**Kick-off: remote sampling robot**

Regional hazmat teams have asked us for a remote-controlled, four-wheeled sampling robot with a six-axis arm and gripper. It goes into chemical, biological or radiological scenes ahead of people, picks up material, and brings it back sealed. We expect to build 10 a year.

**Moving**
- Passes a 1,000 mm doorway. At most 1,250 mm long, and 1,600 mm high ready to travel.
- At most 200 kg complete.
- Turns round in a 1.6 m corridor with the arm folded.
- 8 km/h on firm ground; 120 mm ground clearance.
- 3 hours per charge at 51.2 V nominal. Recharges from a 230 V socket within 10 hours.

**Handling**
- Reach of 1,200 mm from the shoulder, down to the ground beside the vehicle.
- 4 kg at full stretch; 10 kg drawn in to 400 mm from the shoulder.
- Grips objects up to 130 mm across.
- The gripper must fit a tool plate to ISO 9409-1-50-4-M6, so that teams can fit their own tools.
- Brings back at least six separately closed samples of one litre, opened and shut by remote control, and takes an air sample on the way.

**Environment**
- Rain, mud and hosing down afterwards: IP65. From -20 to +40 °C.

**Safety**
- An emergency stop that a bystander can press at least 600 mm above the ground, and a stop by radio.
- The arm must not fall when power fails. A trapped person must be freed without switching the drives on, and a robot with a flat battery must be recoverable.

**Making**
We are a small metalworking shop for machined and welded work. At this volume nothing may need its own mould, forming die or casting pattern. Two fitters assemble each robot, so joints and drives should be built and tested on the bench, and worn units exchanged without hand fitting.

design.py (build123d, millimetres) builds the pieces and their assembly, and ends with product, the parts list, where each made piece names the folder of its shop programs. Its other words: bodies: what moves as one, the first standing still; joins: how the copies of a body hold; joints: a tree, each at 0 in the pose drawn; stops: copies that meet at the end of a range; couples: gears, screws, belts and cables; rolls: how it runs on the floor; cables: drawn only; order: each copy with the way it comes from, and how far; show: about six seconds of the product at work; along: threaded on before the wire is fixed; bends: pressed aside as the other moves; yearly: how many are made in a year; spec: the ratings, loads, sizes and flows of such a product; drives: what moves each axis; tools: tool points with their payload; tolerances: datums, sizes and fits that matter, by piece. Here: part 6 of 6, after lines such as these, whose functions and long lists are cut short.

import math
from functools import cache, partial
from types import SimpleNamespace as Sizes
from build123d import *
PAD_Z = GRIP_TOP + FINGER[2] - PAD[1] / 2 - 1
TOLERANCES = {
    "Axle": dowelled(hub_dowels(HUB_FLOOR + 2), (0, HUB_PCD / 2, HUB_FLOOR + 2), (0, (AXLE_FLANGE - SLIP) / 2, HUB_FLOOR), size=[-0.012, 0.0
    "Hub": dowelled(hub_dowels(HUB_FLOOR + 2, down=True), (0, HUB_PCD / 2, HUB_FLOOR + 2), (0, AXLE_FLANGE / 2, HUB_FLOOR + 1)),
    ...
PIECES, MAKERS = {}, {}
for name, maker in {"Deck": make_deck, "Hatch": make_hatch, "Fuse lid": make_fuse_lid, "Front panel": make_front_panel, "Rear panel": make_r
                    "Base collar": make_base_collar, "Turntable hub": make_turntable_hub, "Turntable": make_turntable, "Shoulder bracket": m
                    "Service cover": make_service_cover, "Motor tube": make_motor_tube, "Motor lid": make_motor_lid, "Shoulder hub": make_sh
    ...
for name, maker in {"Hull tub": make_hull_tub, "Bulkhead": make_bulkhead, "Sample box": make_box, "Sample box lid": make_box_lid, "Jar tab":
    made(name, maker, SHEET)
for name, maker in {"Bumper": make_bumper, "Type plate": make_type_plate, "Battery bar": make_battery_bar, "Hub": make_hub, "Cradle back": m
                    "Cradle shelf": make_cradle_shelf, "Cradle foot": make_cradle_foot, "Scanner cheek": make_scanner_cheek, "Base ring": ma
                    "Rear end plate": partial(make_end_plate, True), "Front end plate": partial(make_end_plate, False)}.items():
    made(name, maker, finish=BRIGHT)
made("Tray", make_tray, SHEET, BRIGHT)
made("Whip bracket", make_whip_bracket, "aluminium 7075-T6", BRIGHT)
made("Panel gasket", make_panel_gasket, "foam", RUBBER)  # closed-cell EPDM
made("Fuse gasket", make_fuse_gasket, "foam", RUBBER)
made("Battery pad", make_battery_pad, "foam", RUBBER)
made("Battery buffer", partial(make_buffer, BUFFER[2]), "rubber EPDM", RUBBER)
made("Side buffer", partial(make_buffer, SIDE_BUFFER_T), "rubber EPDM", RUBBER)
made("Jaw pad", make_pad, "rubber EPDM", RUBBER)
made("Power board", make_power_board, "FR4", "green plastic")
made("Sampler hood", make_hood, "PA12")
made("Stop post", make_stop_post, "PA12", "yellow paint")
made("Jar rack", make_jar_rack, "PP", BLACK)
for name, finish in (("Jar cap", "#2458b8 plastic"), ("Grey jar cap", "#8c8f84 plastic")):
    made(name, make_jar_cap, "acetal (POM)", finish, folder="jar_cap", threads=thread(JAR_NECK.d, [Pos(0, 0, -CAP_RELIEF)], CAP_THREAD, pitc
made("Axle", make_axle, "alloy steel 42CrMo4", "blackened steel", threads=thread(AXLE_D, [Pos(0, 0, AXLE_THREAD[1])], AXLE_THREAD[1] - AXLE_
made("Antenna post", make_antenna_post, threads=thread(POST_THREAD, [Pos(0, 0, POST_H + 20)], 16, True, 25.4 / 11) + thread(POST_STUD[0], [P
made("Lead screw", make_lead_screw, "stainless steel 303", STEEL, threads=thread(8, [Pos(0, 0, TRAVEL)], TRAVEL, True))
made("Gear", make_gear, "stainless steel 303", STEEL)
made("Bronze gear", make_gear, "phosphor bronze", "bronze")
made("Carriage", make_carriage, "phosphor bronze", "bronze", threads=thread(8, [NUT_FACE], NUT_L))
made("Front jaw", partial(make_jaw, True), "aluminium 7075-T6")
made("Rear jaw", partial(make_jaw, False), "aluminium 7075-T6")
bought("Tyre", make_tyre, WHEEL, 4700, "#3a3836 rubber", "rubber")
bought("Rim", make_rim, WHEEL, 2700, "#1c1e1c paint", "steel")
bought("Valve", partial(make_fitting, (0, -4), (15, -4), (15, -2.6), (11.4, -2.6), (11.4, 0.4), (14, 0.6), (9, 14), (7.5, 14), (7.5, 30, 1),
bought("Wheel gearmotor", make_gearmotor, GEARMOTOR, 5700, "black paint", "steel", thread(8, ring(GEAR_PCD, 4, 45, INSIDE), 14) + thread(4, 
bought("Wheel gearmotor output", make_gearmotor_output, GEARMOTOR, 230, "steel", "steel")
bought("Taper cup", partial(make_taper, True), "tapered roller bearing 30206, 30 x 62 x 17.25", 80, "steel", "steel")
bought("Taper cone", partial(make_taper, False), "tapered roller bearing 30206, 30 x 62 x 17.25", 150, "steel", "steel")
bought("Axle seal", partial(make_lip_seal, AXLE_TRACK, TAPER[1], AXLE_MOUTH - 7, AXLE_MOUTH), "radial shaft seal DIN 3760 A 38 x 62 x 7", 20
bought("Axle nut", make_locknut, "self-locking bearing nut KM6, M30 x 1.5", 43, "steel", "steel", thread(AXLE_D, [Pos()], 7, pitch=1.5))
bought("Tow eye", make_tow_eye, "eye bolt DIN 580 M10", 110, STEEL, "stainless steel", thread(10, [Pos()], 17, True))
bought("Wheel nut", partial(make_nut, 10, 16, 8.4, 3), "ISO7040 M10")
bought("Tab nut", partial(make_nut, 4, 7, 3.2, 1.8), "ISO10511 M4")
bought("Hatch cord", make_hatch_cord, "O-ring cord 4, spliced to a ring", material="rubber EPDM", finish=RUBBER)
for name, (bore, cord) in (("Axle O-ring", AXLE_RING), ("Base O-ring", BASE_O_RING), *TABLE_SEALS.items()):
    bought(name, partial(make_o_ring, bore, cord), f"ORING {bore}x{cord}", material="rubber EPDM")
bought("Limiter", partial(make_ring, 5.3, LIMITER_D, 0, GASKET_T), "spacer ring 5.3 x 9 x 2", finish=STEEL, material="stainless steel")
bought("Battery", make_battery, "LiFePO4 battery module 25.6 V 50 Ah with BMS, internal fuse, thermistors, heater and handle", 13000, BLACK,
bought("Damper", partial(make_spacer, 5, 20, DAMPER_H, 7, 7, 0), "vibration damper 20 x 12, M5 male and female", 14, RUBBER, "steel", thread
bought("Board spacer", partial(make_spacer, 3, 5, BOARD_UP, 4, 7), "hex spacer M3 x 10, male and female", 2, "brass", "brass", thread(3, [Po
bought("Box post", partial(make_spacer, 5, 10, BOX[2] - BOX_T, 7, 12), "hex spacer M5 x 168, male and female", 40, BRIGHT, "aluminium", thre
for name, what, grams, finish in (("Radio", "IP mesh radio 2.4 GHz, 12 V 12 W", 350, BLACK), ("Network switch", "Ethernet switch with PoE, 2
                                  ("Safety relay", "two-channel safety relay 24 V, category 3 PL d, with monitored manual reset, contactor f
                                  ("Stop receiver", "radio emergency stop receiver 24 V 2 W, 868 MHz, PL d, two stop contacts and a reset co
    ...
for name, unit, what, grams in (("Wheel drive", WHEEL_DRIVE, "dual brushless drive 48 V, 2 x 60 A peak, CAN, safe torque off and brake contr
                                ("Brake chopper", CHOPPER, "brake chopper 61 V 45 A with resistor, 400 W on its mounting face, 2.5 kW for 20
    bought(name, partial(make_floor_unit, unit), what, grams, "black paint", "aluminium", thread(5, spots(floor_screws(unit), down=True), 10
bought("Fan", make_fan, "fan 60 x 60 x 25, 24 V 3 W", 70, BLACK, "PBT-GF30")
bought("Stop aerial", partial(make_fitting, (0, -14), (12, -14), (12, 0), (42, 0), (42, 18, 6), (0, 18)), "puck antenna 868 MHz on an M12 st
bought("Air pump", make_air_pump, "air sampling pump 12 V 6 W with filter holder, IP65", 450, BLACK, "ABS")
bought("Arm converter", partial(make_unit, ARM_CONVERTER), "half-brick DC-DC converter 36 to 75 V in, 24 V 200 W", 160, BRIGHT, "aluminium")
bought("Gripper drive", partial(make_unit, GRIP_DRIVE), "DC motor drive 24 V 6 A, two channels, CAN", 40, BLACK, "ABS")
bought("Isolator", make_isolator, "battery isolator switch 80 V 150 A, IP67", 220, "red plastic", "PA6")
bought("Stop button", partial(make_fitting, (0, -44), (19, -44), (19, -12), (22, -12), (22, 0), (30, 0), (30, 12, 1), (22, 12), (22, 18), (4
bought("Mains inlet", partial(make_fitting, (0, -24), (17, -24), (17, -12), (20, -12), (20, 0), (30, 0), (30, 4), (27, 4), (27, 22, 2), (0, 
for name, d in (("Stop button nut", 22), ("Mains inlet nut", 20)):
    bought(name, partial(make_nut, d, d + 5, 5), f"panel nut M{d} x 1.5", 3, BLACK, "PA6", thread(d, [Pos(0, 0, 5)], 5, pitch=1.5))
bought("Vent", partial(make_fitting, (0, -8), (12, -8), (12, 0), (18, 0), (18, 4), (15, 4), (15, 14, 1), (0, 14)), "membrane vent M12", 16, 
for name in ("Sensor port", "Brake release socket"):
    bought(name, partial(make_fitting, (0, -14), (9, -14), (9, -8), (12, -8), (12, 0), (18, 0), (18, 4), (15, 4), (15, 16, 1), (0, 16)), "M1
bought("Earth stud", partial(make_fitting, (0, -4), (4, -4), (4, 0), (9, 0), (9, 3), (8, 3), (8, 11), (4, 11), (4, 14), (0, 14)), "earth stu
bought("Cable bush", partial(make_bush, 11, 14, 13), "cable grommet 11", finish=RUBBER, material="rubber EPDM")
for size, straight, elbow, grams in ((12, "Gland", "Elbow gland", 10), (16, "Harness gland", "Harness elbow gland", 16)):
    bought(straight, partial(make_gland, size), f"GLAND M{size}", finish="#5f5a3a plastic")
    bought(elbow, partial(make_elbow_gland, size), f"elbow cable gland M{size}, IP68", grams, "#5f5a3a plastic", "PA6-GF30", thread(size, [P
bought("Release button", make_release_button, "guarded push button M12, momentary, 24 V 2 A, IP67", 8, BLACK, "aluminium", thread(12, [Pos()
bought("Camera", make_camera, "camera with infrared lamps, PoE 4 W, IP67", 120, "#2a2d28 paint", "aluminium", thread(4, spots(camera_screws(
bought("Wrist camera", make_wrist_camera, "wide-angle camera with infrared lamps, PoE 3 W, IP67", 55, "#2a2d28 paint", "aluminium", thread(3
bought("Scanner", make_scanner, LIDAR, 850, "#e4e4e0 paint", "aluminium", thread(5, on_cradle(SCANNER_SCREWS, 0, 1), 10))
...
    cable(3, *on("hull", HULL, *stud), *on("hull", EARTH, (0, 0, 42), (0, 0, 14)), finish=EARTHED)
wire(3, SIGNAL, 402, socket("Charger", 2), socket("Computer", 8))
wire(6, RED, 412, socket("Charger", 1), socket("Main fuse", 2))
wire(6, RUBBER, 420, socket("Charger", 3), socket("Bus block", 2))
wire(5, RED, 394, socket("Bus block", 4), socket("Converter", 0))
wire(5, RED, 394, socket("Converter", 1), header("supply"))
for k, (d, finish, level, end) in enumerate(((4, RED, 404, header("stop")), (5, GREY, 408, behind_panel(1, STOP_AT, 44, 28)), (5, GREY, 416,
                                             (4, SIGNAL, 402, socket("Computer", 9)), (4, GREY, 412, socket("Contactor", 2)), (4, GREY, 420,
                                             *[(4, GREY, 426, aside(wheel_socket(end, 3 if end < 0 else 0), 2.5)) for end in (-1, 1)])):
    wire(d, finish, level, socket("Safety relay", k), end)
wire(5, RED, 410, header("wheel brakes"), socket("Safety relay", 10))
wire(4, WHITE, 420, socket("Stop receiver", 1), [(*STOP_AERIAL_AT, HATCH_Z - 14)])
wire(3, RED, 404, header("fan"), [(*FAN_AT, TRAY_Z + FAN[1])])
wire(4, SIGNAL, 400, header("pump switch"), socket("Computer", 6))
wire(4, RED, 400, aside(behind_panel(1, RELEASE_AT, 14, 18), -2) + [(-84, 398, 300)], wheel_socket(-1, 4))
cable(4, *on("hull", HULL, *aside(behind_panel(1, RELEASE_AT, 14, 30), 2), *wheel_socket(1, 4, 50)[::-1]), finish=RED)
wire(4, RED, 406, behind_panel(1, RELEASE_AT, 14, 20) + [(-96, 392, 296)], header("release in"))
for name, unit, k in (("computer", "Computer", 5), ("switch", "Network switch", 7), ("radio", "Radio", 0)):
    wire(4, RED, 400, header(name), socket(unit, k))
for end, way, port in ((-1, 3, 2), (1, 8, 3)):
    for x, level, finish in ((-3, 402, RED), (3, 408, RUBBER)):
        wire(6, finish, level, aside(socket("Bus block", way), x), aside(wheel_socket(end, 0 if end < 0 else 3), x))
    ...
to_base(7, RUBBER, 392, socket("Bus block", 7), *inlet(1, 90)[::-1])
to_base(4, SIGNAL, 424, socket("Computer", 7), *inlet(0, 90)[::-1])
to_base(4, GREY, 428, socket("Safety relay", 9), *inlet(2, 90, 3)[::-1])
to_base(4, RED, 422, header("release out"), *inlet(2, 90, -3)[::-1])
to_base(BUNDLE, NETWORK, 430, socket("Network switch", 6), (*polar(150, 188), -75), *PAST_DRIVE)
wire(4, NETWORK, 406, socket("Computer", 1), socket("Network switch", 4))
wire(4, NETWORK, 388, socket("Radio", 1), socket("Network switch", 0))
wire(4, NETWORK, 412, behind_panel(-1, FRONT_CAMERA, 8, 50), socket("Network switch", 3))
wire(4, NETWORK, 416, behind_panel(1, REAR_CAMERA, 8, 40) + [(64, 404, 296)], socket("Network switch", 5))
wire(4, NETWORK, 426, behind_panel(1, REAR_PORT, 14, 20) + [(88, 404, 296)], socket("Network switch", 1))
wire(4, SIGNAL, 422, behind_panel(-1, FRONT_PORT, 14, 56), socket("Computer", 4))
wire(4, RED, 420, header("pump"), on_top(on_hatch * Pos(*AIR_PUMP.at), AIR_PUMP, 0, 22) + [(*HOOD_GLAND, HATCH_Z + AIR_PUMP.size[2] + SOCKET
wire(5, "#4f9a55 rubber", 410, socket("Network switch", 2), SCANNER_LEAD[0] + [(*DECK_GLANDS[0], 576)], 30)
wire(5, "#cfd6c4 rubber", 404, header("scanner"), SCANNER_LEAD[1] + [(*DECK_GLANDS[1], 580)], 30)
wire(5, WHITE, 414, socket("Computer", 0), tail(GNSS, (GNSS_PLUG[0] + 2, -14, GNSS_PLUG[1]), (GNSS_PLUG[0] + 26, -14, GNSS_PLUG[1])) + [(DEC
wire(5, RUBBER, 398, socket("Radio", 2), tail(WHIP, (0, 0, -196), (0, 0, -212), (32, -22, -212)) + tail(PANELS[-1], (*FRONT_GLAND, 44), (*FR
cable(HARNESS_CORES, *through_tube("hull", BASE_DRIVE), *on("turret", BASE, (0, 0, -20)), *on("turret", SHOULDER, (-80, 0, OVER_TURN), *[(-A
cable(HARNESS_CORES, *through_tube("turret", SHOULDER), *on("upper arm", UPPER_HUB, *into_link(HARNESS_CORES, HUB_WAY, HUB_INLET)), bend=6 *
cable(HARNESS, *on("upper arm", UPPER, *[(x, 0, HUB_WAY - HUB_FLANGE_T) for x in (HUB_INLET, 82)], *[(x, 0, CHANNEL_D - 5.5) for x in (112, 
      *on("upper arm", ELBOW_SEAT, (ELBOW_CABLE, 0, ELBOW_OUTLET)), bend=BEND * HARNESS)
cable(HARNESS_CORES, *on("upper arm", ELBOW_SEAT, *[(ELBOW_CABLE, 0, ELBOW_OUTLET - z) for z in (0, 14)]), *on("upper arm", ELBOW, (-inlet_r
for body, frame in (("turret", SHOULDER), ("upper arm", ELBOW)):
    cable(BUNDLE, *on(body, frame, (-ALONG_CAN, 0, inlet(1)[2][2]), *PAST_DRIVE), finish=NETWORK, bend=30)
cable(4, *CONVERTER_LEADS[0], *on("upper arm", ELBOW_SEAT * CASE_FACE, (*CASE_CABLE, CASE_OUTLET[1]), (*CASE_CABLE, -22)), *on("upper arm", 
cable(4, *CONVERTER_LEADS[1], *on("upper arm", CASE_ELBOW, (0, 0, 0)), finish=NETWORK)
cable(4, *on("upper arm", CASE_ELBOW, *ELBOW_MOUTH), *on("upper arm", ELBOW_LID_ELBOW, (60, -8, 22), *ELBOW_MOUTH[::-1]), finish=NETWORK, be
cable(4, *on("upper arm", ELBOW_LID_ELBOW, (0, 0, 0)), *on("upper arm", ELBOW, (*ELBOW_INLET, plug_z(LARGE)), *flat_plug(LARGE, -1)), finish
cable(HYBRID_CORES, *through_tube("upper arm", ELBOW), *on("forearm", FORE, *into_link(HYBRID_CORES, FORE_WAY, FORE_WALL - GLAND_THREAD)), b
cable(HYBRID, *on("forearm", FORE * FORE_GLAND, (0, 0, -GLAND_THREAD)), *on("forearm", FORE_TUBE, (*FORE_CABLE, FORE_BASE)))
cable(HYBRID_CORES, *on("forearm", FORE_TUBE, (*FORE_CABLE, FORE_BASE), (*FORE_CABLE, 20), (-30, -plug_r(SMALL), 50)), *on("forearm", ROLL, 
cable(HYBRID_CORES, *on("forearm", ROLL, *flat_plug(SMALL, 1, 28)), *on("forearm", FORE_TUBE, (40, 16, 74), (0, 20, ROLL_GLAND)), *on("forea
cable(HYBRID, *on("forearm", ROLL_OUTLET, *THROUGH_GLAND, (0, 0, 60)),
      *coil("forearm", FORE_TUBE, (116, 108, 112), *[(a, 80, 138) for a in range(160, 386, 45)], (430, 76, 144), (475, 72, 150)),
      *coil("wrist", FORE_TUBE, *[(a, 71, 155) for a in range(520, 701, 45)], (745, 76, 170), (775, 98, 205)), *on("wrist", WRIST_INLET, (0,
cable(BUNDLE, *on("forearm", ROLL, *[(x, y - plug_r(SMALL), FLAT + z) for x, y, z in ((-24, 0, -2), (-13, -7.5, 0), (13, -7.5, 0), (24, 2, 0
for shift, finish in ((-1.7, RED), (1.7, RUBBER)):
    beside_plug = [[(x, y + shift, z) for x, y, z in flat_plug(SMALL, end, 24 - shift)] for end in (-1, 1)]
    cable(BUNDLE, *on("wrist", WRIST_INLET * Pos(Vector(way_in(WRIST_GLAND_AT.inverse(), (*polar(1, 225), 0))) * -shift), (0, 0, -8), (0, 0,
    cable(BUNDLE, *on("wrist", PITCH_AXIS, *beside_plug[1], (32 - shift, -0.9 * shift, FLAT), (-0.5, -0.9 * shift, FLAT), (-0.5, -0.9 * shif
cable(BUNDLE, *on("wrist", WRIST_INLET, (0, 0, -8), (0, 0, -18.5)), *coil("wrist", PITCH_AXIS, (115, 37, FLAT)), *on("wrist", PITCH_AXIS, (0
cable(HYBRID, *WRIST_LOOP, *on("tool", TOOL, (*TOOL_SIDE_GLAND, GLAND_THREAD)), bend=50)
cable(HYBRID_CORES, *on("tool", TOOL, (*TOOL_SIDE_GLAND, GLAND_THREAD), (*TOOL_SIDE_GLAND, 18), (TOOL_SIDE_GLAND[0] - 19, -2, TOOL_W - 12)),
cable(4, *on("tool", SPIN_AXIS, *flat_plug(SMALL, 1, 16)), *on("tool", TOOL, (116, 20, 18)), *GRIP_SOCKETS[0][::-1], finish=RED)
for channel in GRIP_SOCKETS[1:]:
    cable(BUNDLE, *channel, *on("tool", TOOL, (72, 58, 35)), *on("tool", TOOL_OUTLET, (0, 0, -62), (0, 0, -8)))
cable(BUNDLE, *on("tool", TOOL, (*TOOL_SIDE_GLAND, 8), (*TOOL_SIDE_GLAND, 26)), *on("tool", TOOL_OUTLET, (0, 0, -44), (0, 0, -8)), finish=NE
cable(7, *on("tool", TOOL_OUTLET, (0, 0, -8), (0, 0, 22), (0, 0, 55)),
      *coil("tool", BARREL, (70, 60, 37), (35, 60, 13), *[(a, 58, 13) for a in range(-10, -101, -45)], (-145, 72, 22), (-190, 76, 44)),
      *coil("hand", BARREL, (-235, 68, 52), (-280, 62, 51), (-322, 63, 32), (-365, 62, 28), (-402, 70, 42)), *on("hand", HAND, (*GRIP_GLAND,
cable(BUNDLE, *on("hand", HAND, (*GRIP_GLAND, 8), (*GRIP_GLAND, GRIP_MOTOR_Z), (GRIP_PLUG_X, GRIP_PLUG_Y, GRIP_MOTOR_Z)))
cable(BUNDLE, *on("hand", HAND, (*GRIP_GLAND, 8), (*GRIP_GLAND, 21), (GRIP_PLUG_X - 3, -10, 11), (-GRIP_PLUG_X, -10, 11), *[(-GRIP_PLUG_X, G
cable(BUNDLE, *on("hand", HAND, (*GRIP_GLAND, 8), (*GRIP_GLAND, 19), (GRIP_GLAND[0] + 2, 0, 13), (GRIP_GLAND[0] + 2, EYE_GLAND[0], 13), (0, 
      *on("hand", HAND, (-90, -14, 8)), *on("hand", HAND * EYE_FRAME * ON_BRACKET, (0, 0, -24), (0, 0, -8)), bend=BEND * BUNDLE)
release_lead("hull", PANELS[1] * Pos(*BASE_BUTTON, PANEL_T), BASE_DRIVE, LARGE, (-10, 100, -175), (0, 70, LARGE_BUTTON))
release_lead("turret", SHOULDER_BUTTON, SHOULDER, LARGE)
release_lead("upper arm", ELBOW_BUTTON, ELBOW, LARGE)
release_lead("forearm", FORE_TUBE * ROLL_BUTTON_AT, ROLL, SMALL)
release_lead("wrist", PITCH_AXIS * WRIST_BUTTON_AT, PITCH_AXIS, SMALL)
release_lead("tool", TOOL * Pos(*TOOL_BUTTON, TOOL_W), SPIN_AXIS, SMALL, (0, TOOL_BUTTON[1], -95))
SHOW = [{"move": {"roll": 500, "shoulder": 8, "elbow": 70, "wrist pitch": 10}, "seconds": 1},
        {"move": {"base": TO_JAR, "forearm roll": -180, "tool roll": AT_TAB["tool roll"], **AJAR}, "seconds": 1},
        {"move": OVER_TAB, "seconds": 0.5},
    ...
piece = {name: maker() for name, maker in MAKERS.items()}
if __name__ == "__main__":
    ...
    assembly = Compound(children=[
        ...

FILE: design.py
        *[at * piece["Button screw M3x12"] for at in PLACES["Button screw M3x12"]],  # Button screw M3x12
        *[at * piece["Cap screw M3x16"] for at in PLACES["Cap screw M3x16"]],  # Cap screw M3x16
        *[at * piece["Button screw M6x14"] for at in PLACES["Button screw M6x14"]],  # Button screw M6x14
        *[at * piece["Countersunk screw M3x16"] for at in PLACES["Countersunk screw M3x16"]],  # Countersunk screw M3x16
        *[at * piece["Countersunk screw M4x16"] for at in PLACES["Countersunk screw M4x16"]],  # Countersunk screw M4x16
        *[at * piece["Countersunk screw M3x14"] for at in PLACES["Countersunk screw M3x14"]],  # Countersunk screw M3x14
        *[at * piece["Sealed cap screw M6x50"] for at in PLACES["Sealed cap screw M6x50"]],  # Sealed cap screw M6x50
        *[at * piece["Cap screw M5x16"] for at in PLACES["Cap screw M5x16"]],  # Cap screw M5x16
        *[at * piece["Button screw M5x14"] for at in PLACES["Button screw M5x14"]],  # Button screw M5x14
        *[at * piece["Button screw M5x16"] for at in PLACES["Button screw M5x16"]],  # Button screw M5x16
        *[at * piece["Button screw M5x12"] for at in PLACES["Button screw M5x12"]],  # Button screw M5x12
        *[at * piece["Cap screw M10x35"] for at in PLACES["Cap screw M10x35"]],  # Cap screw M10x35
        *[at * piece["Cap screw M8x22"] for at in PLACES["Cap screw M8x22"]],  # Cap screw M8x22
    ])

product = {
    "name": "Wheeled sampling robot with a six-axis arm",
    "yearly": 10,

    "pieces": PIECES,
    "bodies": BODIES,
    "joins": JOINS,
    "tolerances": TOLERANCES,
    "joints": JOINTS,
    "couples": COUPLES,
    "stops": STOPS,
    "bends": BENDS,
    "drives": DRIVES,
    # 4 kg stretched out; 10 kg drawn in to 400 from the shoulder, which asks 44 N m of the wrist with the tool level
    "tools": [{"on": "Gripper body-1", "at": list((HAND * Pos(0, 0, PAD_Z)).position), "payload_kg": 4}],
    "rolls": {"along": [0, -1, 0], "wheels": TYRES},
    # Supply rails
    #   Battery, 51.2 V 50 Ah, 100 A, 200 A for 10 s: two modules in series, 125 A main fuse, isolator, bus block; 25 mm2. Fuse, isolator, contactors and bus block are rated 80 V.
    #   Mains, 230 V 2 A: inlet, fused charger, and from there 7 A on two cores: plus to the main fuse, ahead of the isolator, so that all else can be off, and minus to the bus block's minus rail.
    #     The inlet's earth goes to a stud on the hull, with a bond to the rear panel and one to the tray.
    #   Drive bus, 51.2 V: bus block, two contactors in series, branch fuses. The brake chopper stays on it when they open, and takes above 61 V what a full or cold battery refuses:
    #     45 A on two cores of 10 mm2, to drive plus and to minus.
    #     Each dual wheel drive 42 A, 84 A for seconds, on two cores of 10 mm2.
    #     The arm 20 A fused, on 2.5 mm2 to the elbow: its six motors at peak torque and full speed, with brakes and gripper, take 19 A, and 21 A for the moment in which the jaws bite. Beyond the elbow's drive 10 A fused, on 1 mm2, for 3 x 75 W.
    #   24 V, 8 A: converter of 200 W ahead of the contactors, power board. Computer 25 W, network switch with cameras 26 W, scanner 10 W, stop circuit 8 W, fan 3 W, 12 V regulator 21 W, wheel brakes 44 W: 5.7 A.
    #     Wheel brakes, 4 x 11 W, 1.8 A: their own outlet, fused at 3.15 A, through the safety relay's delayed contacts to both wheel drives.
    #     Release line, fused at 1.5 A: from this rail or from the brake release socket, through a diode each, along the harness to every arm drive. One brake at a time takes 8 W.
    #   12 V, 3 A: regulator on the power board. Radio 12 W; air pump 6 W, switched by the computer.
    #   Arm 24 V, 8.3 A: converter of 200 W at the elbow, into the harness, on 0.75 mm2. Brakes 1.6 A; both grip motors 2.8 A at their rated torque and 6 A at their peak: 7.6 A at most.
    # Loads and inputs
    #   Wheel motors (21 A, 42 A peak): a lead of 4 mm2, and one for brake, Hall sensors and encoder, to their dual drive; CAN from the computer.
    #   Joint motors (10 A or 4 A peak) and brakes: a lead each to the joint's own drive, whose two read heads face the tracks of the motor and output encoder rings, 0.4 away; CAN along the harness.
    #   Release buttons: a lead each to the joint's own drive. While one is held, it puts the release line on that joint's brake alone, with the contactors open; the shorted motor slows the link's fall.
    #   Two grip motors (3 A peak) with encoders: a lead each from its own channel of the gripper drive in the tool housing, in one jacket round the tool barrel.
    #   Cameras (PoE), scanner, radio and the rear sensor port: Ethernet to the switch; the wrist camera's pairs pass the drives uncut. Satellite antenna and the front sensor port: to the computer. Whip antenna: to the radio.
    #   Stop: both buttons and the radio receiver lie in series in each of the safety relay's two channels. Its instant contacts tell the drives to brake, and tell the computer.
    #     After 1.5 s its delayed contacts take torque and brake supply from every drive, on their own wires, and open both contactors; so the spring brakes close even while the motors feed the bus.
    #     It stays off until the mirror contacts of both contactors have closed and reset is pressed on the hand-held.
    #   Brake release socket: 24 V from outside lifts the four wheel brakes, with the isolator off, for towing by the eyes, and feeds the release line, so that a dead robot's arm can be folded.
    #   Charger's interlock: to the computer, which does not enable the drives while mains is on. Fan: from the power board.
    "cables": CABLES,
    "order": robot.steps,
    "show": SHOW,
    "spec": {"size": [870, 1100, 1440], "grams": 181000, "volts": 51.2, "ip": 65, "run_hours": 3, "hot": {"Battery-1": 40, "Battery-2": 40}, "mates": [["Tool flange-1", "PCD 50"]]},
}
